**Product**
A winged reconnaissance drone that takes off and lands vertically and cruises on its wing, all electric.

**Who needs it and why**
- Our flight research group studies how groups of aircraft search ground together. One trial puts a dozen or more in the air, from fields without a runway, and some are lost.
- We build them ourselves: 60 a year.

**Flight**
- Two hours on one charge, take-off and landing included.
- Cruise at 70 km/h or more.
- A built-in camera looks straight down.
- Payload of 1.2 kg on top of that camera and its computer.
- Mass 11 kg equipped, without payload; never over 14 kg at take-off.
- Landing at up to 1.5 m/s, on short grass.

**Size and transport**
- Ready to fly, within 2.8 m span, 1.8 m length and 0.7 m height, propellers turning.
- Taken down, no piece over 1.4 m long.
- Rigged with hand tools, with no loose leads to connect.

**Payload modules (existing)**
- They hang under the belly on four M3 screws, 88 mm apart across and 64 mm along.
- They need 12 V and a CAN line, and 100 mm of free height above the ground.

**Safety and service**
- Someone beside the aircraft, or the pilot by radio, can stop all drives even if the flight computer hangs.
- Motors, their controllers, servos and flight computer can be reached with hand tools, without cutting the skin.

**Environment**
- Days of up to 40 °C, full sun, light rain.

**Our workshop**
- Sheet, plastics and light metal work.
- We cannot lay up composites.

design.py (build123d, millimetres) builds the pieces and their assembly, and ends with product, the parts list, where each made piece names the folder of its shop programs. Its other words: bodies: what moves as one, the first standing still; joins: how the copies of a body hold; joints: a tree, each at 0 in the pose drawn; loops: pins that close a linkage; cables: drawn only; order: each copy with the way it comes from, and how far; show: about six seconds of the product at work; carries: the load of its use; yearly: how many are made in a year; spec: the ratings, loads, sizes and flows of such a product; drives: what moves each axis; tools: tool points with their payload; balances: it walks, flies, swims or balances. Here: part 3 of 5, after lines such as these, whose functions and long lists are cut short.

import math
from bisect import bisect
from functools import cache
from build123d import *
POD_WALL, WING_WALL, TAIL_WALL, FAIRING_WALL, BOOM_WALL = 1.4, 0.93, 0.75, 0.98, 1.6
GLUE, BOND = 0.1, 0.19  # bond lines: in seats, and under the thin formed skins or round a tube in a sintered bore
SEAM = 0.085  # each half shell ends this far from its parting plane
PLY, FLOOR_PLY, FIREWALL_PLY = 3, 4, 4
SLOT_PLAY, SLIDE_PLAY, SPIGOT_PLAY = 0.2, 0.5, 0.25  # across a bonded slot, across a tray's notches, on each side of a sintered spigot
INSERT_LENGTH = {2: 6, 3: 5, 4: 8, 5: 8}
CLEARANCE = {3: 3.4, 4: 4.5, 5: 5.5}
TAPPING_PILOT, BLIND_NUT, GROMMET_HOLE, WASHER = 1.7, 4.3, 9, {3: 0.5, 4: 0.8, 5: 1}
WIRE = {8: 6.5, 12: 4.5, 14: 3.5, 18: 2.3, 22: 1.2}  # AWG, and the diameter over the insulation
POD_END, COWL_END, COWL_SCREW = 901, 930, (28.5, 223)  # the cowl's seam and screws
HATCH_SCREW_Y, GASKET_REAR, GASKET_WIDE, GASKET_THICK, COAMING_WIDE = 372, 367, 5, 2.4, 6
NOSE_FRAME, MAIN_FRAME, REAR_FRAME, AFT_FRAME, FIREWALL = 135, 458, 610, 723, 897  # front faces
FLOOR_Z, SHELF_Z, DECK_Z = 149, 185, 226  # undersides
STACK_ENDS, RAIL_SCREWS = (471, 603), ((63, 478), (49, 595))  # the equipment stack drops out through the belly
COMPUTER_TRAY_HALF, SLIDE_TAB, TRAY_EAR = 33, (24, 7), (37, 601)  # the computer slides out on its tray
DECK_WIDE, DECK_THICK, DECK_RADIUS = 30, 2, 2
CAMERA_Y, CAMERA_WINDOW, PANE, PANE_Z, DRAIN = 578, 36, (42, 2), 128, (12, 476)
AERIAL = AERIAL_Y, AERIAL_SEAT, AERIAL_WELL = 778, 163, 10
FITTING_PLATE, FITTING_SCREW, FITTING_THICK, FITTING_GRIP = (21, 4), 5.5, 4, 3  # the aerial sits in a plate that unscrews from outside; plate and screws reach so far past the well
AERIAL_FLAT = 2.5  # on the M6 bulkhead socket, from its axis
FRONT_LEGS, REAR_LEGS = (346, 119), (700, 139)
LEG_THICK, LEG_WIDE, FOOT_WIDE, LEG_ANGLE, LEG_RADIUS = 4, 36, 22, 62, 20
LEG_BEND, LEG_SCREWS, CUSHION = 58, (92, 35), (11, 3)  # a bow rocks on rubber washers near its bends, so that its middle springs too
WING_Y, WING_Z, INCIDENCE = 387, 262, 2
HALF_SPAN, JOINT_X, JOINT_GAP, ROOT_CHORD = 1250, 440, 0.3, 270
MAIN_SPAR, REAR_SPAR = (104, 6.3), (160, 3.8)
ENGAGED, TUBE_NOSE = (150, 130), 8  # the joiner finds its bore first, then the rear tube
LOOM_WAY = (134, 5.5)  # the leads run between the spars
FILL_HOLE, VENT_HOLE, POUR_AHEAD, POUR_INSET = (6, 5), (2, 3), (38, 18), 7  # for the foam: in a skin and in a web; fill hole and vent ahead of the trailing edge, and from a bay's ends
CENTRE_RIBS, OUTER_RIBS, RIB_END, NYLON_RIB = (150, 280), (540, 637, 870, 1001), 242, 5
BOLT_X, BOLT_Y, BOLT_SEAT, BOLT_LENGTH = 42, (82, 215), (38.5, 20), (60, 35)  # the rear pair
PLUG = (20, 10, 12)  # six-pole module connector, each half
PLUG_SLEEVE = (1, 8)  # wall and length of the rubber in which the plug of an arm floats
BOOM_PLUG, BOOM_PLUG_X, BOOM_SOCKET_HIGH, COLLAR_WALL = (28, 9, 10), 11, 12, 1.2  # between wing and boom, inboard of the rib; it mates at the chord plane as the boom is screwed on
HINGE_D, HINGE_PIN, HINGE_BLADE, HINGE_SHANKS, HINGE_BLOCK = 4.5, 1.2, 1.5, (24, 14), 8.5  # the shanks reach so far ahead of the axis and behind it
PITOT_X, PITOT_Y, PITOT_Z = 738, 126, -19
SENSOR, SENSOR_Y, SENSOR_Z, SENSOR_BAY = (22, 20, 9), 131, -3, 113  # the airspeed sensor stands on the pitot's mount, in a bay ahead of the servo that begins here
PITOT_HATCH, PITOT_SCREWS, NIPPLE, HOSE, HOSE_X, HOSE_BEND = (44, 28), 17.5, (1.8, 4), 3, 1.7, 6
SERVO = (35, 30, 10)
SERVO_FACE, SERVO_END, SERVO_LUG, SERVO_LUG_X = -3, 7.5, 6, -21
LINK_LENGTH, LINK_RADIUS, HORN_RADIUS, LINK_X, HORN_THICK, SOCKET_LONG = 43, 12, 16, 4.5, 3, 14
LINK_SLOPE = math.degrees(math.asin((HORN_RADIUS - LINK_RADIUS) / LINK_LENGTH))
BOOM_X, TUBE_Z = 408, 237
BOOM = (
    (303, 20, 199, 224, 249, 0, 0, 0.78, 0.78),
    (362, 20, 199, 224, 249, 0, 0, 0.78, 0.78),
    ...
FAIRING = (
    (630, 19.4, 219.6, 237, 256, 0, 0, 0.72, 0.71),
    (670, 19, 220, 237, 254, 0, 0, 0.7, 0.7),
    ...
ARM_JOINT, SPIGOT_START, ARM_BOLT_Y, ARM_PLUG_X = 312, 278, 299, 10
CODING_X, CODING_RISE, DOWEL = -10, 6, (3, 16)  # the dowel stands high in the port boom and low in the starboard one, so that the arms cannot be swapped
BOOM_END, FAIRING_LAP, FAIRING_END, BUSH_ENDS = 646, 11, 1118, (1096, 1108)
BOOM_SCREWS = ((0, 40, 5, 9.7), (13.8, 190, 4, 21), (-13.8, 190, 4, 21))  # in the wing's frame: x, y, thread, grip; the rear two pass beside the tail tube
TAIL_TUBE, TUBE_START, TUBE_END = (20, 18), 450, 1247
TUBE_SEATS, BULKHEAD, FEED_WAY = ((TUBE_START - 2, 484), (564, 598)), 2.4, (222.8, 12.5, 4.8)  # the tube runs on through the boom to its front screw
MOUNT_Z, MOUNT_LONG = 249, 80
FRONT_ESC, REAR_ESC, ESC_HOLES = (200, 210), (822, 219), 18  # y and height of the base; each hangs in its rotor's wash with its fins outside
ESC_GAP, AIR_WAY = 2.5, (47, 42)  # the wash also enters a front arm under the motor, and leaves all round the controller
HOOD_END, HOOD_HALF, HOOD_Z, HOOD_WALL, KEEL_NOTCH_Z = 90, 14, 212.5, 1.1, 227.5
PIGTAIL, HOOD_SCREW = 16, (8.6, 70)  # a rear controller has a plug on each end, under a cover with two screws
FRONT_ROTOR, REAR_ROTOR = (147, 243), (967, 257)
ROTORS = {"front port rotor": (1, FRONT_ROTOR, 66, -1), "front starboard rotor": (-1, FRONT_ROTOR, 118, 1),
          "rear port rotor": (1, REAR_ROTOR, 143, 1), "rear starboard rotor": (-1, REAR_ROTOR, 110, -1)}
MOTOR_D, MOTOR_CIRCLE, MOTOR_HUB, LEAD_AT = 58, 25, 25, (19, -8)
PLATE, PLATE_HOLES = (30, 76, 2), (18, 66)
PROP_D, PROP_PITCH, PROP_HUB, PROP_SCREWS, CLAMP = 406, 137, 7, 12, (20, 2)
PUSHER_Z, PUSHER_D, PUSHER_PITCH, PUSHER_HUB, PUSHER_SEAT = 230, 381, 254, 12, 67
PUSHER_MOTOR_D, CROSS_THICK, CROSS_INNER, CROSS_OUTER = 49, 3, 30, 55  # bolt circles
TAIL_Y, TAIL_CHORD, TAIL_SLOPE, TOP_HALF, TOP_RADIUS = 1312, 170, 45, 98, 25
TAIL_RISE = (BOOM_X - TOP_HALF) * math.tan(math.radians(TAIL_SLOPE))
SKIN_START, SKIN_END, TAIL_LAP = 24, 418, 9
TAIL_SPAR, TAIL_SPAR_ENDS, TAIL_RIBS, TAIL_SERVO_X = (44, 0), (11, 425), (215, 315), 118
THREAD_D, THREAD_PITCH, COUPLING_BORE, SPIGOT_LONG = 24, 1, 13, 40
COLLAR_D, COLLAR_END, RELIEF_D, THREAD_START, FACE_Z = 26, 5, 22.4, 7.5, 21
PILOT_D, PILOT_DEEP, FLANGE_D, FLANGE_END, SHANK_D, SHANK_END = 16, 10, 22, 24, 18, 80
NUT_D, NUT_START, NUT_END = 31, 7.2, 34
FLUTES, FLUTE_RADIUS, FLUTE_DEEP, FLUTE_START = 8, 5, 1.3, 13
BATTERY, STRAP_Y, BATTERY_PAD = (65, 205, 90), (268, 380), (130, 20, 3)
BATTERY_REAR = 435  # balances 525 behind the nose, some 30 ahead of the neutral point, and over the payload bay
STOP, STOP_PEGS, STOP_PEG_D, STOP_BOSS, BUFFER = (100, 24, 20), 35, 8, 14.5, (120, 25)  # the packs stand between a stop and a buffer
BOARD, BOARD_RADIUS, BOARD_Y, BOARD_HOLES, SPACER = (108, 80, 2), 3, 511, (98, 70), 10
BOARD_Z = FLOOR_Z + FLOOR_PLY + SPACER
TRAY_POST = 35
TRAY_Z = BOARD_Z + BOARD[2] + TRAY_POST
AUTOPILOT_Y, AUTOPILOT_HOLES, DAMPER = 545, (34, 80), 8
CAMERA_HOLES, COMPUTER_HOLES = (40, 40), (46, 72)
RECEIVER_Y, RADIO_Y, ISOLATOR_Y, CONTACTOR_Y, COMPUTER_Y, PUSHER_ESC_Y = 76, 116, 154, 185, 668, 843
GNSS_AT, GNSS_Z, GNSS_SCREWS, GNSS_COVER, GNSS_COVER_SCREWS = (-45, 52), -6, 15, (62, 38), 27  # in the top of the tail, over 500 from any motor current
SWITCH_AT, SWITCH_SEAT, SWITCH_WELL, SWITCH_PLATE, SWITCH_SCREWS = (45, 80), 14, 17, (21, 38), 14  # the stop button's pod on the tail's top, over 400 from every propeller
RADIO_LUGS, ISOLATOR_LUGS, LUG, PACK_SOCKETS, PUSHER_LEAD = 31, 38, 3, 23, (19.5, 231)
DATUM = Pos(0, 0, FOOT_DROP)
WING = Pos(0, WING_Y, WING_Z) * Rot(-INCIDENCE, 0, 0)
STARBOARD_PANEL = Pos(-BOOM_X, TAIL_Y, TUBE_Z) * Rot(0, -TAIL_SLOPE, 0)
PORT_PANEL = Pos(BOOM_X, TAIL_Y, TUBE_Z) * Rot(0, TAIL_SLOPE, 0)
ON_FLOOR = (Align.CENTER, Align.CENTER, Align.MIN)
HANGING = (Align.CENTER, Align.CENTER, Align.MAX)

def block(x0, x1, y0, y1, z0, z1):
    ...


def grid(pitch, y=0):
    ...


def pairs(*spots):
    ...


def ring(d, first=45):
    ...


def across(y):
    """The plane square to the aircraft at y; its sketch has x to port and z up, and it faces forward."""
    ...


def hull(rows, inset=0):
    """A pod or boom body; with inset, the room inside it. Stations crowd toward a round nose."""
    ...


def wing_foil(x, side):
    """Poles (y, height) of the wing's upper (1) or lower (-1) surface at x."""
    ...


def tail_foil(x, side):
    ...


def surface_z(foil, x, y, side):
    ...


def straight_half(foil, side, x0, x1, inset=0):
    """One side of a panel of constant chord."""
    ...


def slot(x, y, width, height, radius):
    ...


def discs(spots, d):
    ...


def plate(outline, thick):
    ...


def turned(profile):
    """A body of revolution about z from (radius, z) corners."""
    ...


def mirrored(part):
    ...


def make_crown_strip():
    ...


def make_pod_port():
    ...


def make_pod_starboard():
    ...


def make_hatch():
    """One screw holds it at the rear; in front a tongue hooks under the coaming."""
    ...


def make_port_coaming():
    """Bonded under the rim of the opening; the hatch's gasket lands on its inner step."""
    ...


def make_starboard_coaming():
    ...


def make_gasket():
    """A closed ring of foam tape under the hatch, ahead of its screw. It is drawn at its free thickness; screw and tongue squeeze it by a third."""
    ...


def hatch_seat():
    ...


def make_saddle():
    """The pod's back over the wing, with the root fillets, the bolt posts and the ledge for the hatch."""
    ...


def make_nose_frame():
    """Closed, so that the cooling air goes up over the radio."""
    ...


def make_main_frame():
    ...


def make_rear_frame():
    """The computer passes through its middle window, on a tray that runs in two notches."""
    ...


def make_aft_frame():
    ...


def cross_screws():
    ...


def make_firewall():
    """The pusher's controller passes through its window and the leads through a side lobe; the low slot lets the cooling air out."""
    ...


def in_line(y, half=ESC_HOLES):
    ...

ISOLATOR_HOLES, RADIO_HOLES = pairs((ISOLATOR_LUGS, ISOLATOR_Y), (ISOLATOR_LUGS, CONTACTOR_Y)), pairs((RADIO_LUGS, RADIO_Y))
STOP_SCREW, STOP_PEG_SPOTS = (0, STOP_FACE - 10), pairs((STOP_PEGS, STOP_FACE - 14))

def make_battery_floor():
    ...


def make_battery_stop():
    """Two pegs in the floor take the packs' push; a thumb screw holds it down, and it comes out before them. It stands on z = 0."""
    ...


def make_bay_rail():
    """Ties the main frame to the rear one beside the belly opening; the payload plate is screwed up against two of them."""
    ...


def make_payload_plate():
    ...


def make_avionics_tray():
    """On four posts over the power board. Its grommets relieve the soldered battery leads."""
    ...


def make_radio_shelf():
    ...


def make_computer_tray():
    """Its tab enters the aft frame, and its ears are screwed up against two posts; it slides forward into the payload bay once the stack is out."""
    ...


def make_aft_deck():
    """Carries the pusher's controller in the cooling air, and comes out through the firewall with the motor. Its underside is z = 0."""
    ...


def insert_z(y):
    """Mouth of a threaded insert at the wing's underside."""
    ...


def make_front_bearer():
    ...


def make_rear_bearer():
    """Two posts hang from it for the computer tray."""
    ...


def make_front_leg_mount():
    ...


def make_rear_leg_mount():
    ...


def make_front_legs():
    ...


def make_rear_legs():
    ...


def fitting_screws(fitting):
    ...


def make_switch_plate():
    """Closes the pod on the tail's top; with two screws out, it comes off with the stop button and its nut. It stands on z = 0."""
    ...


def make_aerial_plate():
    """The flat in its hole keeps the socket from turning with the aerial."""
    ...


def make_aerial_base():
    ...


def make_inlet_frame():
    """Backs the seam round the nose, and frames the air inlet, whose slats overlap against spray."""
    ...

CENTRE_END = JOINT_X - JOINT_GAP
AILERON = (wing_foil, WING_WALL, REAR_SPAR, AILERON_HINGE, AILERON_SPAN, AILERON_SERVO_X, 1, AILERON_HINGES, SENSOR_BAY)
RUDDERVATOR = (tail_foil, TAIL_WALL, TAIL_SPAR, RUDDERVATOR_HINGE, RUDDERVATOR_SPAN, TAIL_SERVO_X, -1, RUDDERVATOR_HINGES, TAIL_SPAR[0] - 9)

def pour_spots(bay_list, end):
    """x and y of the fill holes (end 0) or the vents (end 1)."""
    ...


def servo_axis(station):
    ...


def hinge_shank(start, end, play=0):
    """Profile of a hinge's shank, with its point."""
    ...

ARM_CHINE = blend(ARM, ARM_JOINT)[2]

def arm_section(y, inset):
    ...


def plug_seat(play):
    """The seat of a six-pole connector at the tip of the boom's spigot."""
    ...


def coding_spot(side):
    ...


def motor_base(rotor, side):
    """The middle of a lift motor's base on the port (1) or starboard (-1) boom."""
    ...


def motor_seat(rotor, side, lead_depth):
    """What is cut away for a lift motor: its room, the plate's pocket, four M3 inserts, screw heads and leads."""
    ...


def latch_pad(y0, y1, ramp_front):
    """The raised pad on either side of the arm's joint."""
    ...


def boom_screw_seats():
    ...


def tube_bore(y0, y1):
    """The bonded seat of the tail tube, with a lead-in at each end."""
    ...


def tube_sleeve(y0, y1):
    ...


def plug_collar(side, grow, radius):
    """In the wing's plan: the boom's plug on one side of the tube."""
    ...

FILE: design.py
def make_boom():
    """The middle of a boom, a closed box: spigot for the front arm, pylon under the wing, and two seats from which the tail tube carries the bending.

    It serves either side, so it has two collars for its plug; the inboard one is used."""
    (front, front_end), (rear, rear_end) = TUBE_SEATS
    loom_y, seats, plug_foot = WING_Y + LOOM_WAY[0], boom_screw_seats(), WING * Pos(0, 0, -2 * JOINT_GAP - BOOM_PLUG[2])
    with BuildPart() as bulkheads:
        for y in (front, front_end - BULKHEAD):
            add(block(-25, 25, y, y + BULKHEAD, 190, 260))
        for x in (8, -8):
            extrude(across(front) * slot(x, 218.5, 12, 11, 5), front - front_end, mode=Mode.SUBTRACT)
        add([tube_sleeve(front, front_end), tube_sleeve(rear, rear_end), block(-25, 25, rear + 4, rear + 22, 190, 260)])
    with BuildPart() as room:
        add(hull(BOOM, BOOM_WALL))
        add(block(-30, 30, ARM_JOINT + 4, BOOM_END - 2, 190, 257), mode=Mode.INTERSECT)
        add(WING * straight_half(wing_foil, -1, -40, 40, -BOOM_WALL), mode=Mode.SUBTRACT)
        add(WING * block(-40, 40, 0, 300, 0, 30), mode=Mode.SUBTRACT)
        extrude(arm_section(ARM_JOINT + 5, 2 * BOOM_WALL + SPIGOT_PLAY), ARM_JOINT + 2 - SPIGOT_START, dir=(0, -1, 0))
        add(bulkheads.part, mode=Mode.SUBTRACT)
        with Locations(seats[0]):
            Cylinder(7, 100, mode=Mode.SUBTRACT)
        extrude(discs([(0, ARM_BOLT_Y)], 10), 260, mode=Mode.SUBTRACT)
        extrude(across(SPIGOT_START) * slot(CODING_X - 2, ARM_CHINE, 12, 2 * CODING_RISE + 8, 3), -DOWEL[1] / 2 - 1.5, mode=Mode.SUBTRACT)
    with BuildPart() as lap:
        add(hull(FAIRING, FAIRING_WALL + BOND))
        add(block(-30, 30, BOOM_END - 1, BOOM_END + FAIRING_LAP, 200, 270), mode=Mode.INTERSECT)
    with BuildPart() as boom:
        add([hull(BOOM), latch_pad(ARM_JOINT - 5, 356, False)])
        add(block(-40, 40, ARM_JOINT + 0.5, BOOM_END, 190, 280), mode=Mode.INTERSECT)
        extrude(arm_section(ARM_JOINT + 1, BOOM_WALL + SPIGOT_PLAY), ARM_JOINT - 1 - SPIGOT_START, dir=(0, -1, 0))
        loft([arm_section(SPIGOT_START + 2, BOOM_WALL + SPIGOT_PLAY), arm_section(SPIGOT_START, BOOM_WALL + SPIGOT_PLAY + 1)])
        add(lap.part)
        add(WING * straight_half(wing_foil, -1, -40, 40), mode=Mode.SUBTRACT)
        add(WING * block(-40, 40, 0.5, 300, -0.5, 30), mode=Mode.SUBTRACT)
        add(room.part, mode=Mode.SUBTRACT)
        for side in (1, -1):
            extrude(plug_foot * Pos(0, 0, -1.4) * plug_collar(side, PLUG_SLEEVE[0] + COLLAR_WALL, 1.6), BOOM_PLUG[2] + 1.2)
            extrude(plug_foot * plug_collar(side, PLUG_SLEEVE[0] + GLUE / 2, GLUE), BOOM_PLUG[2], mode=Mode.SUBTRACT)
            extrude(plug_foot * slot(side * BOOM_PLUG_X, LOOM_WAY[0], BOOM_PLUG[1] + 2, BOOM_PLUG[0] - 1, 1), -2, mode=Mode.SUBTRACT)
        add(tube_bore(TUBE_START, BOOM_END + FAIRING_LAP), mode=Mode.SUBTRACT)
        extrude(across(TUBE_START + 1) * discs([(0, TUBE_Z)], TAIL_TUBE[1] - 1), 4, mode=Mode.SUBTRACT)
        extrude(Pos(0, 0, TUBE_Z) * slot(0, (TUBE_START + loom_y) / 2 - 10, 9, loom_y - TUBE_START - 17, 3), 25, mode=Mode.SUBTRACT)
        extrude(across(rear) * slot(0, *FEED_WAY, 2.3), rear - rear_end, mode=Mode.SUBTRACT)
        extrude(across(BOOM_END - 3) * slot(0, FEED_WAY[0] + 2.7, FEED_WAY[1], 6.4, 2.3), -FAIRING_LAP - 4, mode=Mode.SUBTRACT)
        extrude(plug_seat(GLUE), 5, dir=(0, 1, 0), mode=Mode.SUBTRACT)
        extrude(across(SPIGOT_START) * discs([coding_spot(1), coding_spot(-1)], DOWEL[0] + SLOT_PLAY), -DOWEL[1] / 2, mode=Mode.SUBTRACT)
        extrude(discs([(0, ARM_BOLT_Y)], 5), 260, mode=Mode.SUBTRACT)
        for seat, (x, _, d, _) in zip(seats, BOOM_SCREWS):
            with Locations(seat):
                Cylinder(d / 2 + 2.8, 50, align=HANGING, mode=Mode.SUBTRACT)
                Cylinder(CLEARANCE[d] / 2, 30, align=ON_FLOOR, mode=Mode.SUBTRACT)
                if x:  # the rear wells open to the side
                    with Locations((math.copysign(5, x), 0)):
                        Box(10, d + 5.6, 20, align=HANGING, mode=Mode.SUBTRACT)
    return boom.part


def mount_notch(grow=0):
    """Side view (y, z) of the opening through which the rear motor mount stands."""
    return slot(REAR_ROTOR[0], MOUNT_Z + 15, MOUNT_LONG + 6 + 2 * grow, 30 + 2 * grow, 3.5 + grow)


def keel_notch(grow=0):
    """Side view of the opening for the rear controller's seat."""
    return slot(REAR_ESC[0], KEEL_NOTCH_Z - 15, 2 * (HOOD_END + grow), 30 + 2 * grow, 3.5 + grow)


def fairing_notches():
    """Side view of what is routed from a fairing half: room for the mount, for the controller's seat and for the wing's trailing edge."""
    edge = (WING * Pos(0, ROOT_CHORD, 0)).position
    return [mount_notch(0.3), keel_notch(0.3), slot(edge.Y + 1 - 20, edge.Z - 2 + 10, 40, 20, 3.2)]


def hood(inset=0):
    """The keel that fairs the rear controller and covers its plugs."""
    y, end, flat = REAR_ESC[0], HOOD_END - 2 - inset, HOOD_SCREW[1] + 4
    with BuildPart() as body:
        with BuildSketch(Plane.YZ):
            side = [(end, KEEL_NOTCH_Z + 2 + inset), (end, REAR_ESC[1] + 1.4 * inset), (flat - inset / 4, HOOD_Z + inset)]
            Polygon(*((y - v, z) for v, z in side), *((y + v, z) for v, z in reversed(side)), align=None)
        extrude(amount=HOOD_HALF - inset, both=True)
        fillet(body.edges().filter_by(lambda e: e.center().Z < REAR_ESC[1] and abs(e.tangent_at(0.5).X) < 0.1), 2 - inset)
    return body.part


def hood_screws():
    return [(s * HOOD_SCREW[0], REAR_ESC[0] - s * HOOD_SCREW[1]) for s in (1, -1)]


def make_controller_seat():
    """Bonded on the tail tube and in the fairing's keel. The rear controller is screwed up against it from outside, and plugs into a socket at each end."""
    y, z = REAR_ESC
    half, inner, floor = LIFT_ESC[1] / 2, PLUG[0] / 2 + GLUE, HOOD_Z + HOOD_WALL
    outer = inner + HOOD_WALL
    with BuildPart() as keel:
        add(hull(FAIRING))
        extrude(Plane.YZ * keel_notch(), 40, both=True, mode=Mode.INTERSECT)
    with BuildPart() as room:
        add(hull(FAIRING, FAIRING_WALL + BOND + 1))
        for x0, x1, y0 in ((-6.5, 6.5, y - HOOD_END - 5), (0, 30, y + HOOD_END - 20)):  # the leads pass the lap
            add(block(x0, x1, y0, y0 + 25, 200, TUBE_Z) & hull(FAIRING, FAIRING_WALL))
    with BuildPart() as seat:
        add(hull(FAIRING, FAIRING_WALL + BOND))
        add(block(-30, 30, y - HOOD_END - 4, y + HOOD_END + 4, 200, KEEL_NOTCH_Z + 4), mode=Mode.INTERSECT)
        add(keel.part)
        add(room.part, mode=Mode.SUBTRACT)
        add(block(-outer, outer, y - HOOD_SCREW[1], y + HOOD_SCREW[1], z, KEEL_NOTCH_Z - 1))
        add(block(-inner, inner, y - HOOD_END + 4, y + HOOD_END - 4, 200, TUBE_Z), mode=Mode.SUBTRACT)
        add(block(-outer, outer, y - half, y + half, z, z + HOOD_WALL))
        for way in (1, -1):
            add(block(-outer, outer, *sorted((y + way * ESC_REACH, y + way * (ESC_REACH + PLUG[2]))), z + PLUG[1] / 2 + GLUE, KEEL_NOTCH_Z - 1))
        extrude(Pos(0, 0, floor) * discs(hood_screws(), 5.2), KEEL_NOTCH_Z - 3 - floor)
        for _, v in in_line(y):
            add([tube_sleeve(v - 4.5, v + 4.5), block(-4, 4, v - 4.5, v + 4.5, z, TUBE_Z)])
            add(tube_bore(v - 4.5, v + 4.5), mode=Mode.SUBTRACT)
        extrude(Pos(0, 0, z) * discs(in_line(y), 4), 6.5, mode=Mode.SUBTRACT)
        extrude(Pos(0, 0, floor) * discs(hood_screws(), TAPPING_PILOT), 7, mode=Mode.SUBTRACT)
    return seat.part


def make_controller_cover():
    """Screwed under the seat, with a gap for the controller's fins; two pairs of lugs keep the plugs from shaking out."""
    y, z = REAR_ESC
    half, back = LIFT_ESC[1] / 2 + 0.5, LIFT_ESC[1] / 2 + PIGTAIL - 0.3
    with BuildPart() as cover:
        add(hood())
        add([hood(HOOD_WALL), hull(FAIRING)], mode=Mode.SUBTRACT)
        add(block(-20, 20, y - half, y + half, 200, z + 0.3), mode=Mode.SUBTRACT)
        for x, v in grid((PLUG[0], 2 * back - 1.5), y):
            add(block(x - 3.2, x + 3.2, v - 0.75, v + 0.75, HOOD_Z + 1, z - 0.5))
        extrude(discs(hood_screws(), 2.5), z, mode=Mode.SUBTRACT)
    return cover.part


@cache
def make_fairing_left():
    with BuildPart() as shell:
        add(hull(FAIRING))
        add(block(SEAM, 40, BOOM_END + 0.2, FAIRING_END, 200, 270), mode=Mode.INTERSECT)
        add(hull(FAIRING, FAIRING_WALL), mode=Mode.SUBTRACT)
        for outline in fairing_notches():
            extrude(Plane.YZ * outline, 40, both=True, mode=Mode.SUBTRACT)
    return shell.part


def make_fairing_right():
    return mirrored(make_fairing_left())


def rear_mount(side):
    ends = (REAR_ROTOR[0] - MOUNT_LONG / 2 - 8, REAR_ROTOR[0] + MOUNT_LONG / 2 + 8)
    with BuildPart() as crown:
        add(hull(FAIRING))
        extrude(Plane.YZ * mount_notch(), 40, both=True, mode=Mode.INTERSECT)
    with BuildPart() as mount:
        add(hull(FAIRING, FAIRING_WALL + BOND))
        add(block(-40, 40, *ends, MOUNT_Z - 5, MOUNT_Z + 0.5), mode=Mode.INTERSECT)
        add(crown.part)
        extrude(Pos(0, 0, TUBE_Z) * slot(0, REAR_ROTOR[0], PLATE[0] + 2, AIR_WAY[0], 8), 30, mode=Mode.SUBTRACT)
        add(block(0, LEAD_AT[0], REAR_ROTOR[0] - AIR_WAY[0] / 2, REAR_ROTOR[0] + LEAD_AT[1] + 5, TUBE_Z, TUBE_Z + 30), mode=Mode.SUBTRACT)  # the pocket opens into the leads' slot
        add(tube_sleeve(*ends))
        add(tube_bore(*ends), mode=Mode.SUBTRACT)
        add(motor_seat(REAR_ROTOR, side, 18), mode=Mode.SUBTRACT)
    return mount.part


def make_port_rear_mount():
    return rear_mount(1)


def make_starboard_rear_mount():
    return rear_mount(-1)


def make_fairing_bush():
    with BuildPart() as bush:
        add(hull(FAIRING, FAIRING_WALL + BOND))
        add(block(-20, 20, *BUSH_ENDS, 200, 270), mode=Mode.INTERSECT)
        add(tube_bore(BUSH_ENDS[0] - 0.2, BUSH_ENDS[1] + 1), mode=Mode.SUBTRACT)
    return bush.part


def make_motor_plate():
    with BuildSketch() as outline:
        RectangleRounded(*PLATE[:2], 5)
        Circle(5, mode=Mode.SUBTRACT)
        add(discs(ring(MOTOR_CIRCLE) + grid(PLATE_HOLES), CLEARANCE[3]), mode=Mode.SUBTRACT)
    return plate(outline.sketch, PLATE[2])

def make_propeller_clamp():
    with BuildSketch() as outline:
        Circle(CLAMP[0] / 2)
        add(discs([(s * PROP_SCREWS / 2, 0) for s in (1, -1)], CLEARANCE[3]), mode=Mode.SUBTRACT)
    return plate(outline.sketch, CLAMP[1])


def coupler_profile():
    """Bonded in the tail tube; M24 x 1 for the ring nut, and a bore that centres the stub."""
    r, spigot = COUPLING_BORE / 2, TAIL_TUBE[1] / 2 - 0.05
    return [(r, -SPIGOT_LONG), (spigot - 0.5, -SPIGOT_LONG), (spigot, 0.5 - SPIGOT_LONG), (spigot, 0), (COLLAR_D / 2, 0), (COLLAR_D / 2, COLLAR_END), (RELIEF_D / 2, COLLAR_END), (RELIEF_D / 2, THREAD_START),
            (THREAD_D / 2, THREAD_START), (THREAD_D / 2, FACE_Z - 0.8), (THREAD_D / 2 - 0.8, FACE_Z), (PILOT_D / 2 + 0.5, FACE_Z), (PILOT_D / 2, FACE_Z - 0.5), (PILOT_D / 2, FACE_Z - PILOT_DEEP), (r, FACE_Z - PILOT_DEEP)]


def make_tail_coupler():
    return turned(coupler_profile())


def stub_profile():
    r, pilot, tip = COUPLING_BORE / 2, PILOT_D / 2 - 0.04, FACE_Z - PILOT_DEEP + 1
    return [(r, tip), (pilot - 0.5, tip), (pilot, tip + 0.5), (pilot, FACE_Z), (FLANGE_D / 2, FACE_Z), (FLANGE_D / 2, FLANGE_END), (SHANK_D / 2, FLANGE_END),
            (SHANK_D / 2, SHANK_END - 0.5), (SHANK_D / 2 - 0.5, SHANK_END), (r, SHANK_END)]


def make_tail_stub():
    return turned(stub_profile())


def nut_profile():
    r, lip, relief = THREAD_D / 2, SHANK_D / 2 + 0.15, THREAD_D / 2 + 0.2
    return [(r, NUT_START), (NUT_D / 2 - 0.8, NUT_START), (NUT_D / 2, NUT_START + 0.8), (NUT_D / 2, FLANGE_END + 2), (NUT_D / 2 - 4, NUT_END), (lip, NUT_END), (lip, FLANGE_END),
            (relief, FLANGE_END), (relief, FACE_Z), (r, FACE_Z)]


def make_ring_nut():
    with BuildPart() as nut:
        add(turned(nut_profile()))
        with Locations((0, 0, FLUTE_START)), PolarLocations(NUT_D / 2 - FLUTE_DEEP + FLUTE_RADIUS, FLUTES):
            Cylinder(FLUTE_RADIUS, NUT_END, align=ON_FLOOR, mode=Mode.SUBTRACT)
    return nut.part


# ======== Bought parts, to their catalogue sizes
def screw(d, length, head, key, socket_deep):
    """head: (radius, z) corners from its bearing face to its top."""
    tip = 0.12 * d
    with BuildPart() as part:
        add(turned([(0, -length), (d / 2 - tip, -length), (d / 2, tip - length), (d / 2, 0), *head, (0, head[-1][1])]))
        with BuildSketch(Plane.XY.offset(head[-1][1])):
            RegularPolygon(key / 2, 6, major_radius=False)
        extrude(amount=-socket_deep, mode=Mode.SUBTRACT)
    return part.part


@cache
def make_cap_screw(d, length):
    r, key = {3: (2.75, 2.5), 4: (3.5, 3), 5: (4.25, 4)}[d]
    return screw(d, length, [(r, 0), (r, 0.9 * d), (r - 0.08 * d, d)], key, 0.55 * d)


@cache
def make_button_screw(d, length):
    r, high = 0.95 * d, 0.55 * d
    return screw(d, length, [(r, 0), (r, 0.15 * high), (0.9 * r, 0.45 * high), (0.45 * r, high)], {3: 2, 4: 2.5}[d], 0.35 * d)


@cache
def make_tapping_screw(length):
    with BuildPart() as part:
        add(turned([(0, -length), (0.2, -length), (1.1, 1.76 - length), (1.1, 0), (2.1, 0), (2.1, 1.06), (1.4, 1.83), (0, 1.83)]))
        with Locations((0, 0, 1.83)):
            Box(2.2, 0.5, 2, mode=Mode.SUBTRACT)
            Box(0.5, 2.2, 2, mode=Mode.SUBTRACT)
    return part.part


@cache
def make_nut(d, flats, high, collar=0):
    with BuildPart() as nut:
        with BuildSketch():
            RegularPolygon(flats / 2, 6, major_radius=False)
        extrude(amount=high)
        if collar:
            Cylinder(0.45 * flats, high + collar, align=ON_FLOOR)
        Cylinder(d / 2, high + collar, align=ON_FLOOR, mode=Mode.SUBTRACT)
    return nut.part


@cache
def make_tube(outside, bore, length):
    return turned([(bore / 2, 0), (outside / 2, 0), (outside / 2, length), (bore / 2, length)])


@cache
def make_insert(d):
    return turned([(d / 2, 0), (d / 2 + 0.5, 0), (d / 2 + 0.5, -INSERT_LENGTH[d]), (d / 2, -INSERT_LENGTH[d])])


def make_blind_nut():
    """Its flange lies on z = 0 and its barrel hangs in the wood; the three prongs are left off."""
    barrel = (BLIND_NUT - GLUE) / 2
    return turned([(1.5, -PLY), (barrel, -PLY), (barrel, 0), (5, 0), (5, 1), (1.5, 1)])


def make_tray_post():
    with BuildPart() as post:
        with BuildSketch():
            RegularPolygon(5.5 / 2, 6, major_radius=False)
        extrude(amount=TRAY_POST)
        Cylinder(1.5, 6, align=HANGING)
        extrude(Pos(0, 0, TRAY_POST) * discs([(0, 0)], 3), -8, mode=Mode.SUBTRACT)
    return post.part


def make_lead_grommet():
    bore, neck, rim = WIRE[8] / 2, GROMMET_HOLE / 2, GROMMET_HOLE / 2 + 1.25
    return turned([(bore, -1.2), (rim, -1.2), (rim, 0), (neck, 0), (neck, PLY), (rim, PLY), (rim, PLY + 1.2), (bore, PLY + 1.2)])


def make_lock_ring():
    """An O-ring between collar and ring nut: squeezed from 2.5 to 2.2, it keeps the nut from shaking loose."""
    with BuildPart() as cord:
        Torus(12.25, 1.25)
    return cord.part


def make_dowel():
    r, long = DOWEL[0] / 2, DOWEL[1]
    return turned([(0, 0), (r - 0.3, 0), (r, 0.3), (r, long - 0.3), (r - 0.3, long), (0, long)])


def make_thumb_screw():
    with BuildPart() as part:
        add(turned([(0, -20), (1.5, -20), (1.5, 0), (3, 0), (3, 5), (5.7, 5), (6, 5.3), (6, 7.2), (5.7, 7.5), (0, 7.5)]))
        with Locations((0, 0, 6.25)), PolarLocations(6.1, 18):
            Cylinder(0.45, 3, mode=Mode.SUBTRACT)
    return part.part


def stator(d, base_d, base_high, pack, shaft, circle, thread):
    """Base, bearing tube and twelve wound teeth of an outrunner."""
    with BuildPart() as part:
        Cylinder(base_d / 2, base_high, align=ON_FLOOR)
        Cylinder(d / 4, pack[1], align=ON_FLOOR)
        with Locations((0, 0, sum(pack) / 2)), PolarLocations(0.355 * d, 12):
            Box(0.27 * d, 0.11 * d, pack[1] - pack[0])
        Cylinder(shaft / 2 + 0.03, pack[1], align=ON_FLOOR, mode=Mode.SUBTRACT)
        extrude(discs(ring(circle), thread), base_high + 1.5, mode=Mode.SUBTRACT)
    return part.part


def bell(d, bottom, shoulder, top, shaft, hub):
    """The rotor's vented end with its shaft; hub: (radius, z) corners above its top."""
    with BuildPart() as part:
        add(turned([(0, 0.5), (shaft / 2, 0.5), (shaft / 2, bottom), (shaft, bottom), (shaft, top - 2.5), (d / 2 - 5, top - 2.5), (d / 2 - 2, shoulder), (d / 2, shoulder), (d / 2, top - 3), (d / 2 - 4, top), *hub, (0, hub[-1][1])]))
        with BuildSketch(Plane.XY.offset(top - 4)):
            with PolarLocations(0.3 * d, 6):
                RectangleRounded(0.15 * d, 0.19 * d, 2.5)
        extrude(amount=5, mode=Mode.SUBTRACT)
    return part.part


def magnet_ring(d, z0, z1):
    with BuildPart() as part:
        add(turned([(d / 2 - 1.4, z0), (d / 2, z0), (d / 2, z1), (d / 2 - 1.4, z1)]))
        with Locations((0, 0, (z0 + z1) / 2 + 1)), PolarLocations(d / 2 - 2.1, 14):
            Box(1.8, 0.15 * d, z1 - z0 - 4)
    return part.part


def make_lift_stator():
    return stator(MOTOR_D - 7, MOTOR_D - 8, 4, (5.5, 15), 6, MOTOR_CIRCLE, 3)


def make_lift_bell():
    with BuildPart() as part:
        add(bell(MOTOR_D, 15.05, 14, MOTOR_HUB - 4, 6, [(10, MOTOR_HUB - 4), (10, MOTOR_HUB), (1.98, MOTOR_HUB), (1.98, MOTOR_HUB + 5)]))
        extrude(Pos(0, 0, MOTOR_HUB) * discs([(s * PROP_SCREWS / 2, 0) for s in (1, -1)], 3), -6.5, mode=Mode.SUBTRACT)
    return part.part


def make_lift_ring():
    return magnet_ring(MOTOR_D, 2, 14)


def make_pusher_stator():
    return stator(PUSHER_MOTOR_D - 7, PUSHER_MOTOR_D - 7, 7, (10, 42), 6, CROSS_INNER, 4)


def make_pusher_bell():
    return bell(PUSHER_MOTOR_D, 42.05, 44, 52, 6, [(9, 52), (9, PUSHER_SEAT - 3), (11, PUSHER_SEAT - 3), (11, PUSHER_SEAT), (4, PUSHER_SEAT), (4, PUSHER_SEAT + 26)])


def make_pusher_ring():
    return magnet_ring(PUSHER_MOTOR_D, 8, 44)


def propeller(diameter, pitch, chords, hub_d, hub_high, sense, holes):
    """Two blades along x on a hub that stands on z = 0; sense 1 turns anticlockwise from above. chords: (share of the radius, chord, thickness)."""
    sections = []
    for share, chord, thick in chords:
        r = share * diameter / 2
        twist = min(math.degrees(math.atan(pitch / (2 * math.pi * r))), 170 * share * pitch / 137)
        with BuildSketch(Plane.YZ.offset(r)) as section:
            with BuildLine():
                nose, tail = Vector(sense * 0.42 * chord, 0), Vector(-sense * 0.58 * chord, 0)
                for rise in (1.1, -0.55):
                    poles = (nose, nose + Vector(0, rise * thick), Vector(0, 0.9 * rise * thick), tail)
                    Bezier(*(p.rotate(Axis.Z, sense * twist) + Vector(0, hub_high / 2) for p in poles))
            make_face()
        sections.append(section.sketch)
    with BuildPart() as part:
        loft(sections)
        add(part.part.rotate(Axis.Z, 180))
        Cylinder(hub_d / 2, hub_high, align=ON_FLOOR)
        with Locations((0, 0, -10), (0, 0, hub_high)):
            Cylinder(hub_d / 2, 10, align=ON_FLOOR, mode=Mode.SUBTRACT)
        for x, d in holes:
            extrude(discs([(x, 0)], d), hub_high, mode=Mode.SUBTRACT)
    return part.part


def make_lift_propeller(sense):
    chords = [(0.04, 14, 4.5), (0.12, 19, 4.2), (0.22, 31, 3.8), (0.34, 37, 3.4), (0.5, 35, 2.9), (0.66, 29, 2.3), (0.8, 23, 1.9), (0.92, 16, 1.4), (1, 7, 1)]
    return propeller(PROP_D, PROP_PITCH, chords, 23, PROP_HUB, sense, [(0, 4), *((s * PROP_SCREWS / 2, 3.2) for s in (1, -1))])


def make_pusher_propeller():
    """It thrusts along its own z, which points forward; seen from behind it turns anticlockwise, which tightens its nut."""
    chords = [(0.04, 15, 8), (0.13, 20, 7), (0.25, 29, 6), (0.38, 33, 5), (0.52, 31, 4), (0.66, 26, 3), (0.8, 20, 2.3), (0.92, 14, 1.6), (1, 8, 1.1)]
    return propeller(PUSHER_D, PUSHER_PITCH, chords, 26, PUSHER_HUB, -1, [(0, 8.1)])


def make_servo_case():
    y0, y1 = -SERVO_END, SERVO[1] - SERVO_END
    with BuildPart() as case:
        add(block(SERVO_FACE - SERVO[0], SERVO_FACE, y0, y1, -SERVO[2] / 2, SERVO[2] / 2))
        fillet(case.edges().filter_by(Axis.X), 1.5)
        extrude(slot(SERVO_LUG_X, (y0 + y1) / 2, 9, SERVO[1] + 2 * SERVO_LUG, 2), 0.75, both=True)
        extrude(discs([(SERVO_LUG_X, y0 - SERVO_LUG + 2.7), (SERVO_LUG_X, y1 + SERVO_LUG - 2.7)], 2.4), 1, both=True, mode=Mode.SUBTRACT)
        extrude(Plane.YZ.offset(SERVO_FACE) * discs([(0, 0)], 5.06), -8, mode=Mode.SUBTRACT)
    return case.part


def make_servo_arm():
    """The splined output shaft with its aluminium arm."""
    with BuildPart() as arm:
        with BuildSketch(Plane.YZ.offset(-HORN_THICK / 2)):
            Circle(4.2)
            Polygon((-4, -1), (-2.8, -LINK_RADIUS), (2.8, -LINK_RADIUS), (4, -1), align=None)
            with Locations((0, -LINK_RADIUS)):
                Circle(2.8)
                Circle(1, mode=Mode.SUBTRACT)
        extrude(amount=HORN_THICK)
        extrude(Plane.YZ.offset(SERVO_FACE - 7.95) * discs([(0, 0)], 5), 10)
    return arm.part


def make_link_ball():
    """About the ball's centre; the M2 stud points to -z."""
    shoulder = HORN_THICK / 2 - LINK_X
    with BuildPart() as ball:
        Sphere(2)
        add(turned([(0, shoulder - HORN_THICK), (1, shoulder - HORN_THICK), (1, shoulder), (2, shoulder), (2, shoulder + 0.8), (1, shoulder + 1.1), (1, 0), (0, 0)]))
    return ball.part


def make_link_socket():
    """The eye round the ball; its tapped shank points along x."""
    with BuildPart() as socket:
        Cylinder(3, 2.6)
        extrude(Plane.YZ.offset(2.4) * discs([(0, 0)], 3.6), SOCKET_LONG - 2.4)
        Sphere(2.04, mode=Mode.SUBTRACT)
        extrude(Plane.YZ.offset(SOCKET_LONG) * discs([(0, 0)], 2), -8, mode=Mode.SUBTRACT)
    return socket.part


def make_pushrod():
    return turned([(0, 0), (1, 0), (1, 18 - LINK_LENGTH), (0, 18 - LINK_LENGTH)])


def connector_socket(size):
    """Mates toward +z at z = 0."""
    with BuildPart() as socket:
        Box(*size, align=HANGING)
        extrude(slot(0, 0, size[0] - 3, size[1] - 3, 1), -6.5, mode=Mode.SUBTRACT)
        chamfer(socket.faces().sort_by(Axis.Z)[-1].inner_wires()[0].edges(), 0.6)
    return socket.part


def connector_plug(size):
    with BuildPart() as plug:
        with Locations((0, 0, 2 * JOINT_GAP)):
            Box(*size, align=ON_FLOOR)
        extrude(Pos(0, 0, -6) * slot(0, 0, size[0] - 3.2, size[1] - 3.2, 1), 7)
        chamfer(plug.edges().group_by(Axis.Z)[0], 0.6)
    return plug.part


def connector_sleeve(size):
    wall, long = PLUG_SLEEVE
    with BuildPart() as sleeve:
        with BuildSketch(Plane.XY.offset(2 * JOINT_GAP)):
            Rectangle(size[0] + 2 * wall, size[1] + 2 * wall)
            Rectangle(*size[:2], mode=Mode.SUBTRACT)
        extrude(amount=long)
    return sleeve.part


def make_module_socket():
    return connector_socket(PLUG)


def make_module_plug():
    return connector_plug(PLUG)


def make_plug_sleeve():
    return connector_sleeve(PLUG)


def make_boom_socket():
    """Its leads leave at the side."""
    return connector_socket((*BOOM_PLUG[:2], BOOM_SOCKET_HIGH))


def make_boom_plug():
    return connector_plug(BOOM_PLUG)


def make_boom_sleeve():
    return connector_sleeve(BOOM_PLUG)


def hinge_knuckle(way, half):
    """The flat end of a hinge's half, round about the axis x; way: toward its shank."""
    with BuildPart() as knuckle:
        with BuildSketch(Plane.YZ):
            SlotCenterPoint((way * 0.75, 0), (0, 0), HINGE_D)
        extrude(amount=half, both=True)
    return knuckle.part


def make_hinge_fork():
    """The fixed half of a hinge, with the riveted pin. Bonded through the web it holds some 200 N; a stalled servo puts 83 on the four.

    The barbs of both shanks are left off."""
    gap = HINGE_BLADE / 2 + 0.05
    with BuildPart() as fork:
        add([hinge_knuckle(-1, HINGE_D / 2 - 0.1), Rot(90, 0, 0) * turned(hinge_shank(3, HINGE_SHANKS[0]))])
        add(block(-gap, gap, -2.6, 3, -3, 3), mode=Mode.SUBTRACT)
        extrude(Plane.YZ * discs([(0, 0)], HINGE_PIN), HINGE_D / 2, both=True)
    return fork.part


def make_hinge_tongue():
    with BuildPart() as tongue:
        add([hinge_knuckle(1, HINGE_BLADE / 2), Rot(-90, 0, 0) * turned(hinge_shank(3, HINGE_SHANKS[1]))])
        extrude(Plane.YZ * discs([(0, 0)], HINGE_PIN + 0.05), HINGE_D, both=True, mode=Mode.SUBTRACT)
    return tongue.part


def make_tail_socket():
    r, face = COUPLING_BORE / 2 - 0.05, FACE_Z - PILOT_DEEP
    return turned([(0, face - 18), (r, face - 18), (r, face), (4.6, face), (4.6, face - 8), (0, face - 8)])


def make_tail_plug():
    r, face = COUPLING_BORE / 2 - 0.05, FACE_Z - PILOT_DEEP + 1
    return turned([(0, face - 8), (4.5, face - 8), (4.5, face), (r, face), (r, face + 16), (0, face + 16)])


def cased_unit(size, holes=(), radius=3, fins=0, fin_deep=0, lugs=0):
    """A boxed unit on z = 0 with M3 holes in its base, or with a lug on each side."""
    with BuildPart() as unit:
        extrude(slot(0, 0, *size[:2], radius), size[2])
        if fins:
            with Locations((0, 0, size[2])), GridLocations((size[0] - 4) / fins, 0, fins, 1):
                Box((size[0] - 4) / fins - 1.2, size[1], 2 * fin_deep, mode=Mode.SUBTRACT)
        else:
            chamfer(unit.edges().group_by(Axis.Z)[-1], 1)
        if lugs:
            extrude(slot(0, 0, 2 * lugs + 9, 10, 4), LUG)
            extrude(discs(pairs((lugs, 0)), CLEARANCE[3]), LUG, mode=Mode.SUBTRACT)
        elif holes:
            extrude(discs(holes, 3), 6.5, mode=Mode.SUBTRACT)
    return unit.part


LIFT_ESC, PUSHER_ESC, RADIO, COMPUTER, FIN_DEEP = (25, 50, 11), (30, 66, 15), (52, 34, 18), (56, 86, 26), 2.5
GNSS, ISOLATOR, CAMERA, CARRIER = (42, 30, 12), (66, 28, 20), (50, 50, 38), (44, 94, 12)
CONTACTOR, RECEIVER = (66, 26, 16), (40, 15, 9)
ESC_REACH = LIFT_ESC[1] / 2 + PIGTAIL + PLUG[2] + 2 * JOINT_GAP  # from the middle of a rear controller to the face of each socket


def make_lift_controller():
    """Its two screws go through it, their heads between the fins."""
    with BuildPart() as unit:
        add(cased_unit(LIFT_ESC, fins=6, fin_deep=FIN_DEEP))
        extrude(discs(in_line(0), CLEARANCE[3]), LIFT_ESC[2], mode=Mode.SUBTRACT)
        extrude(Pos(0, 0, LIFT_ESC[2]) * discs(in_line(0), 7), -FIN_DEEP, mode=Mode.SUBTRACT)
    return unit.part


def make_pusher_controller():
    return cased_unit(PUSHER_ESC, in_line(0), fins=7, fin_deep=FIN_DEEP)


def make_radio():
    return cased_unit(RADIO, fins=11, fin_deep=7, lugs=RADIO_LUGS)


def make_control_receiver():
    return cased_unit(RECEIVER, radius=2)


def make_contactor():
    return cased_unit(CONTACTOR, fins=14, fin_deep=FIN_DEEP, lugs=ISOLATOR_LUGS)


def make_computer():
    return cased_unit(COMPUTER, grid(COMPUTER_HOLES), fins=11, fin_deep=FIN_DEEP)


def make_satellite_receiver():
    return cased_unit(GNSS, pairs((GNSS_SCREWS, 0)), radius=6)


def make_isolator():
    """Two battery sockets in series and the pull-out anti-spark key, all reached from above."""
    top = Pos(0, 0, ISOLATOR[2])
    with BuildPart() as unit:
        add(cased_unit(ISOLATOR, lugs=ISOLATOR_LUGS))
        extrude(top * slot(0, 0, 10, 21, 3), 22)
        for x, y in pairs((PACK_SOCKETS, 0)):
            extrude(top * slot(x, y, 17, 11, 3), 12)
    return unit.part


def make_camera():
    with BuildPart() as camera:
        add(cased_unit(CAMERA, grid(CAMERA_HOLES)))
        add(turned([(0, 0), (14, 0), (14, -12), (15, -12), (15, -17), (12, -17), (11, -15), (0, -15)]))
    return camera.part


def make_camera_window():
    return plate(discs([(0, 0)], PANE[0]), PANE[1])


def make_autopilot():
    """The flight computer's cube on its carrier, with rows of signal sockets at both ends."""
    with BuildPart() as unit:
        add(cased_unit(CARRIER, grid(AUTOPILOT_HOLES)))
        with BuildSketch(Plane.XY.offset(CARRIER[2])):
            Rectangle(38, 38)
            chamfer(vertices(), 5)
        extrude(amount=17)
        with Locations((0, -34, CARRIER[2]), (0, 34, CARRIER[2])), GridLocations(12, 10, 3, 2):
            Box(9, 4, 6, mode=Mode.SUBTRACT)
    return unit.part


def make_board_plug(size):
    """A socket on the power board with its lead's plug in it."""
    with BuildPart() as plug:
        Box(*size, align=ON_FLOOR)
        chamfer(plug.edges().filter_by(Axis.Z).group_by(Axis.Y)[0], min(size[:2]) / 4)  # the key
        with BuildSketch(Plane.XY.offset(0.6 * size[2])):
            Rectangle(*size[:2])
            Rectangle(size[0] - 1, size[1] - 1, mode=Mode.SUBTRACT)
        extrude(amount=0.6, mode=Mode.SUBTRACT)
    return plug.part


def make_damper():
    return turned([(1.5, 0), (4, 0), (4, 1.5), (3.3, DAMPER / 2), (4, DAMPER - 1.5), (4, DAMPER), (1.5, DAMPER), (1.5, DAMPER + 5), (0, DAMPER + 5), (0, 4.5), (1.5, 4.5)])


def make_battery():
    """With the webbing loop by which its front is lifted."""
    with BuildPart() as pack:
        Box(*BATTERY, align=ON_FLOOR)
        fillet(pack.edges().filter_by(Axis.Y), 4)
        with BuildSketch(Plane.YZ):
            with Locations((-BATTERY[1] / 2 - 4, BATTERY[2] - 35)):
                RectangleRounded(14, 22, 5)
                RectangleRounded(11.6, 19.6, 3.8, mode=Mode.SUBTRACT)
        extrude(amount=8, both=True)
    return pack.part


def make_battery_buffer():
    return block(-BUFFER[0] / 2, BUFFER[0] / 2, BATTERY_REAR, MAIN_FRAME, 0, BUFFER[1])


def make_battery_pad():
    return plate(slot(0, 0, *BATTERY_PAD[:2], 3), BATTERY_PAD[2])


def make_battery_strap():
    """A loop round both packs and the floor."""
    wide, high = 2 * BATTERY[0], BATTERY[2] + BATTERY_PAD[2] + FLOOR_PLY
    with BuildPart() as strap:
        with BuildSketch(Plane.XZ) as loop:
            Rectangle(wide, high, align=(Align.CENTER, Align.MIN))
            fillet(loop.vertices().group_by(Axis.Y)[-1], 4)
            inside = loop.sketch
            offset(amount=1.2)
            add(inside, mode=Mode.SUBTRACT)
        extrude(amount=10, both=True)
        with BuildSketch(Plane.XY.offset(high + 1)):  # the buckle
            RectangleRounded(14, 26, 3)
            Rectangle(8, 19, mode=Mode.SUBTRACT)
        extrude(amount=2.5)
    return strap.part


def make_arming_switch():
    return turned([(0, -16), (6, -16), (6, 0), (7.5, 0), (7, 2), (4.5, 2), (4.5, 4), (0, 4)])


def make_aerial():
    with BuildPart() as aerial:
        add(turned([(0, -106), (3.2, -105), (4, -30), (4.6, -26), (4.6, 0), (3, 0), (3, 10), (0, 10)]))
        add(block(-3, 3, AERIAL_FLAT, 3, 0, 10), mode=Mode.SUBTRACT)
    return aerial.part


def make_tail_light():
    return turned([(0, -4), (2.5, -4), (2.5, 9), (1.5, 11.5), (0, 12)])


def make_pitot_probe():
    """Its seat is z = 0 to -20, and its tip is at +z. The total pressure goes from the tip to one nipple, the static from a side hole to the other."""
    nipples = pairs((HOSE_X, 0))
    with BuildPart() as probe:
        add(turned([(0, -20), (3, -20), (3, 14), (2, 18), (2, 76), (1, 80), (0.5, 80), (0.5, -15), (0, -15)]))
        extrude(Pos(0, 0, -20) * discs(nipples, NIPPLE[0]), -NIPPLE[1])
        extrude(Pos(0, 0, -14) * discs(nipples, 1), -6 - NIPPLE[1], mode=Mode.SUBTRACT)
        add([block(0, HOSE_X, -0.3, 0.3, -15, -14), block(-1.6, -1, -0.3, 0.3, -15, 50), block(-3, -1, -0.3, 0.3, 49.4, 50)], mode=Mode.SUBTRACT)
    return probe.part


def make_airspeed_sensor():
    """Its two ports point down."""
    ports = pairs((HOSE_X, 0))
    with BuildPart() as sensor:
        add(cased_unit(SENSOR, radius=2))
        extrude(discs(ports, NIPPLE[0]), -NIPPLE[1])
        extrude(Pos(0, 0, 2) * discs(ports, 1), -NIPPLE[1] - 2, mode=Mode.SUBTRACT)
    return sensor.part


def make_pitot_hose():
    """From a nipple of the probe aft and up to a port of the sensor, about x = 0 in the wing's frame; it is drawn as stretched over them."""
    start, top = PITOT_Y - 5.7, SENSOR_Z - 0.3
    with BuildPart() as hose:
        with BuildLine(Plane.YZ):
            FilletPolyline((start, PITOT_Z), (SENSOR_Y, PITOT_Z), (SENSOR_Y, top), radius=HOSE_BEND)
        with BuildSketch(across(start)), Locations((0, PITOT_Z)):
            Circle(HOSE / 2)
            Circle(NIPPLE[0] / 2 - 0.02, mode=Mode.SUBTRACT)
        sweep()
    return hose.part


def make_pour_plug():
    """Its head is bonded on the skin, at z = 0."""
    head, shank = FILL_HOLE[0] / 2 + 2, (FILL_HOLE[0] - GLUE) / 2
    return turned([(0, -0.4), (head - 1.5, -0.4), (head, -0.1), (head, 0), (shank, 0), (shank, WING_WALL), (0, WING_WALL)])


def make_pitot_cover():
    """Its mouth is 0.2 smaller than the probe, which it grips."""
    return turned([(2.9, 6), (6, 6), (5.5, 24), (3.2, 84), (0, 86), (0, 80), (2.05, 80), (2.05, 18.2), (2.9, 14.2)])


# ======== Where the copies stand
UP, DOWN, AFT, AHEAD = (0, 0, 1), (0, 0, -1), (0, 1, 0), (0, -1, 0)
FLIP, TO_AFT, TO_PORT = Rot(180, 0, 0), Rot(-90, 0, 0), Location(Plane.YZ)  # turn a piece's z down, aft, and to port
PANELS = (PORT_PANEL, STARBOARD_PANEL)
BOOMS = (Pos(BOOM_X, 0, 0), Pos(-BOOM_X, 0, 0))


def opposite(place, even="y"):
    """The mirror image of a place, for a piece that is symmetric along its own axis `even`."""
    plane = Plane(place)
    origin, x, z = (Vector(-v.X, v.Y, v.Z) for v in (plane.origin, plane.x_dir, plane.z_dir))
    return Location(Plane(origin, -x if even == "x" else x, -z if even == "z" else z))


def on_wing(*places, even="y"):
    """Places on the port wing, then their mirror images."""
    return [WING * p for p in places] + [opposite(WING * p, even) for p in places]


def on_tail(*places, even="y"):
    return [opposite(STARBOARD_PANEL * p, even) for p in places] + [STARBOARD_PANEL * p for p in places]


def flat_pair(on, *places, thick=PLY):
    """As on_wing or on_tail, for a flat piece that stands on z = 0."""
    return [p * Pos(0, 0, -thick / 2) for p in on(*(p * Pos(0, 0, thick / 2) for p in places), even="z")]


def at_stations(places, even="y"):
    """places(station) at the port and starboard aileron, then at the port and starboard ruddervator."""
    return on_wing(*places(AILERON), even=even) + on_tail(*places(RUDDERVATOR), even=even)


def from_below(spots, z):
    return [Pos(x, y, z) * FLIP for x, y in spots]


def frame_at(y, thick=PLY):
    return Pos(0, y + thick, 0) * Rot(90, 0, 0)


def along_span(x, at=(0, 0)):
    return Pos(x, *at) * TO_PORT


def link_ends(station):
    """The ball on the servo's arm and that on the horn; y runs along the pushrod."""
    first = Pos(servo_axis(station) + Vector(LINK_X, 0, -LINK_RADIUS)) * Rot(-LINK_SLOPE, 0, 0)
    return [first, first * Pos(0, LINK_LENGTH, 0)]


def hinge_spots(station):
    return [Pos(x, *station[3]) for x in station[7]]


def pour_plugs(bay_list):
    """Square to the lower skin."""
    def skin_at(x, y):
        return Vector(x, y, surface_z(wing_foil, abs(x), y, -1) - GLUE / 3)

    planes = [(skin_at(x, y), skin_at(x + 1, y) - skin_at(x - 1, y), skin_at(x, y + 1) - skin_at(x, y - 1)) for x, y in pour_spots(bay_list, 0)]
    return [Location(Plane(spot, span, span.cross(chord))) for spot, span, chord in planes]


MOTORS = [Pos(side * BOOM_X, 0, 0) * motor_base(at, side) for side, at, _, _ in ROTORS.values()]
SPUN = [place * Rot(0, 0, rotor[2]) for place, rotor in zip(MOTORS, ROTORS.values())]
PROPS = [place * Pos(0, 0, MOTOR_HUB) for place in SPUN]
PUSHER = Pos(0, FIREWALL + FIREWALL_PLY + CROSS_THICK, PUSHER_Z) * TO_AFT
COUPLINGS = [boom * Pos(0, TUBE_END, TUBE_Z) * TO_AFT for boom in BOOMS]
ARM_PLUGS = [boom * Location(Plane((ARM_PLUG_X, SPIGOT_START, ARM_CHINE), UP, AHEAD)) for boom in BOOMS]
WING_PLUGS = on_wing(along_span(CENTRE_END, LOOM_WAY))
BOOM_PLUGS = on_wing(Location(Plane((BOOM_X - BOOM_PLUG_X, LOOM_WAY[0], 0), AFT, DOWN)))
ESC_PLUGS = [boom * Location(Plane((0, REAR_ESC[0] + s * ESC_REACH, REAR_ESC[1]), (1, 0, 0), (0, -s, 0))) for boom in BOOMS for s in (-1, 1)]
LEG_SPOTS = [(x, y, z) for middle, z in (FRONT_LEGS, REAR_LEGS) for x, y in grid(LEG_SCREWS, middle)]
PITOT = WING * Pos(PITOT_X, PITOT_Y - 26, PITOT_Z) * Rot(90, 0, 0)
FLOOR_TOP, TRAY_TOP, DECK_TOP = FLOOR_Z + FLOOR_PLY, TRAY_Z + PLY, DECK_Z + DECK_THICK
ON_BOARD = Pos(0, BOARD_Y, BOARD_Z + BOARD[2])
BATTERY_Y, BATTERY_Z = BATTERY_REAR - BATTERY[1] / 2, FLOOR_TOP + BATTERY_PAD[2]
FLOOR_NUTS, SHELF_NUTS = from_below([*ISOLATOR_HOLES, STOP_SCREW], FLOOR_Z), from_below(RADIO_HOLES, SHELF_Z)
RAIL_NUTS = [Pos(x, y, FLOOR_TOP + FLOOR_PLY) for x, y in pairs(*RAIL_SCREWS)]
FIREWALL_NUTS = [*(PUSHER * p for p in from_below([(x, -z) for x, z in cross_screws()], -CROSS_THICK - FIREWALL_PLY)), *(Pos(x, FIREWALL, z) * TO_AFT * FLIP for x, z in pairs(COWL_SCREW))]
LIFT_ESCS = [boom * place for place in (Pos(0, *FRONT_ESC) * FLIP, Pos(0, *REAR_ESC) * FLIP) for boom in BOOMS]
TUBE_ENDS = [along_span(JOINT_X - engaged, at) for engaged, at in zip(ENGAGED, (MAIN_SPAR, REAR_SPAR))]
JOINER_LENGTH = OUTER_RIBS[1] + PLY - JOINT_X + ENGAGED[0]
SPAR_LENGTH = OUTER_RIBS[3] + PLY - JOINT_X + ENGAGED[1]
TAIL_SPAR_LENGTH = TAIL_SPAR_ENDS[1] - TAIL_SPAR_ENDS[0]
TOP = Pos(0, TAIL_Y, TUBE_Z + TAIL_RISE)
PORT_PANEL_SHIFTED = PORT_PANEL * Pos(-SKIN_START - SKIN_END, 0, 0)  # for the skin that both tail panels share
TOP_CROWN = surface_z(tail_foil, 0, TAIL_SPAR[0], 1)
BUTTON = TOP * Pos(*SWITCH_AT, SWITCH_SEAT)
FITTING_SPOTS = from_below(fitting_screws(AERIAL), AERIAL_SEAT + FITTING_THICK) + [BUTTON * Pos(*spot) for spot in in_line(0, SWITCH_SCREWS)]

if __name__ == "__main__":
    def copies(piece, places):
        return [DATUM * place * piece for place in places]

    assembly = Compound(children=[
        DATUM * make_pod_port(),  # Pod port half-1
        DATUM * make_pod_starboard(),  # Pod starboard half-1
        DATUM * make_hatch(),  # Hatch-1
        DATUM * make_port_coaming(),  # Port coaming-1
        DATUM * make_starboard_coaming(),  # Starboard coaming-1
        DATUM * make_crown_strip(),  # Crown strip-1
        DATUM * make_gasket(),  # Hatch gasket-1
        DATUM * Pos(0, HATCH_SCREW_Y, hatch_seat()) * make_button_screw(3, 8),  # Hatch screw-1
        DATUM * Pos(0, HATCH_SCREW_Y, hatch_seat() - POD_WALL - 0.3) * make_insert(3),  # Hatch insert-1
        DATUM * make_saddle(),  # Wing saddle-1
        DATUM * frame_at(NOSE_FRAME) * make_nose_frame(),  # Nose frame-1
        DATUM * frame_at(MAIN_FRAME) * make_main_frame(),  # Main frame-1
        DATUM * frame_at(REAR_FRAME) * make_rear_frame(),  # Rear frame-1
        DATUM * frame_at(AFT_FRAME) * make_aft_frame(),  # Aft frame-1
        DATUM * frame_at(FIREWALL, FIREWALL_PLY) * make_firewall(),  # Firewall-1
        DATUM * Pos(0, 0, FLOOR_Z) * make_battery_floor(),  # Battery floor-1
        DATUM * Pos(0, 0, FLOOR_Z) * make_payload_plate(),  # Payload plate-1
        DATUM * Pos(0, 0, TRAY_Z) * make_avionics_tray(),  # Avionics tray-1
        DATUM * Pos(0, 0, SHELF_Z) * make_radio_shelf(),  # Radio shelf-1
        *copies(make_bay_rail(), [Pos(0, 0, FLOOR_TOP), Pos(0, 0, FLOOR_TOP + FLOOR_PLY) * Rot(0, 180, 0)]),  # Bay rail
        *copies(make_blind_nut(), FLOOR_NUTS + SHELF_NUTS + RAIL_NUTS + FIREWALL_NUTS),  # Blind nut
        DATUM * Pos(0, 0, TRAY_Z) * make_computer_tray(),  # Computer tray-1
        *copies(make_insert(3), from_below(pairs(TRAY_EAR), TRAY_TOP)),  # Ear insert
        *copies(make_button_screw(3, 8), from_below(pairs(TRAY_EAR), TRAY_Z)),  # Ear screw
        DATUM * Pos(0, 0, DECK_Z) * make_aft_deck(),  # Aft deck-1
        DATUM * make_front_bearer(),  # Front wing bearer-1
        DATUM * make_rear_bearer(),  # Rear wing bearer-1

        *copies(make_insert(5), [WING * Pos(s * BOLT_X, y, insert_z(y) - 0.4) for y in BOLT_Y for s in (1, -1)]),  # Bearer insert
        DATUM * make_front_leg_mount(),  # Front leg mount-1
        DATUM * make_rear_leg_mount(),  # Rear leg mount-1
        DATUM * Pos(0, FRONT_LEGS[0], FRONT_LEGS[1] - LEG_THICK) * make_front_legs(),  # Front legs-1
        DATUM * Pos(0, REAR_LEGS[0], REAR_LEGS[1] - LEG_THICK) * make_rear_legs(),  # Rear legs-1
        *copies(make_insert(4), [Pos(x, y, z + CUSHION[1]) * FLIP for x, y, z in LEG_SPOTS]),  # Leg insert
        *copies(make_tube(CUSHION[0], 4.2, CUSHION[1]), [Pos(spot) for spot in LEG_SPOTS]),  # Leg cushion
        *copies(make_button_screw(4, 16), [Pos(x, y, z - LEG_THICK) * FLIP for x, y, z in LEG_SPOTS]),  # Leg screw
        DATUM * make_aerial_base(),  # Aerial base-1
        DATUM * Pos(0, AERIAL_Y, AERIAL_SEAT) * make_aerial(),  # Aerial-1
        DATUM * Pos(0, AERIAL_Y, AERIAL_SEAT + FITTING_THICK) * make_nut(6, 10, 3),  # Aerial nut-1
        DATUM * make_inlet_frame(),  # Inlet frame-1
        DATUM * BUTTON * Pos(0, 0, FITTING_GRIP) * make_arming_switch(),  # Arming switch-1
        DATUM * BUTTON * Pos(0, 0, -2) * make_nut(12, 14, 2),  # Switch nut-1
        DATUM * make_aerial_plate(),  # Aerial plate-1
        DATUM * BUTTON * make_switch_plate(),  # Switch plate-1
        *copies(make_insert(3), FITTING_SPOTS),  # Fitting insert
        *copies(make_button_screw(3, 8), [spot * Pos(0, 0, FITTING_GRIP) for spot in FITTING_SPOTS]),  # Fitting screw

        *copies(make_battery(), [Pos(s * BATTERY[0] / 2, BATTERY_Y, BATTERY_Z) for s in (1, -1)]),  # Battery
        *copies(make_battery_pad(), [Pos(0, y, FLOOR_TOP) for y in STRAP_Y]),  # Battery pad
        *copies(make_battery_strap(), [Pos(0, y, FLOOR_Z) for y in STRAP_Y]),  # Battery strap
        DATUM * Pos(0, 0, FLOOR_TOP) * make_battery_stop(),  # Battery stop-1
        DATUM * Pos(0, 0, FLOOR_TOP) * make_battery_buffer(),  # Battery buffer-1
        DATUM * Pos(0, ISOLATOR_Y, FLOOR_TOP) * make_isolator(),  # Isolator-1
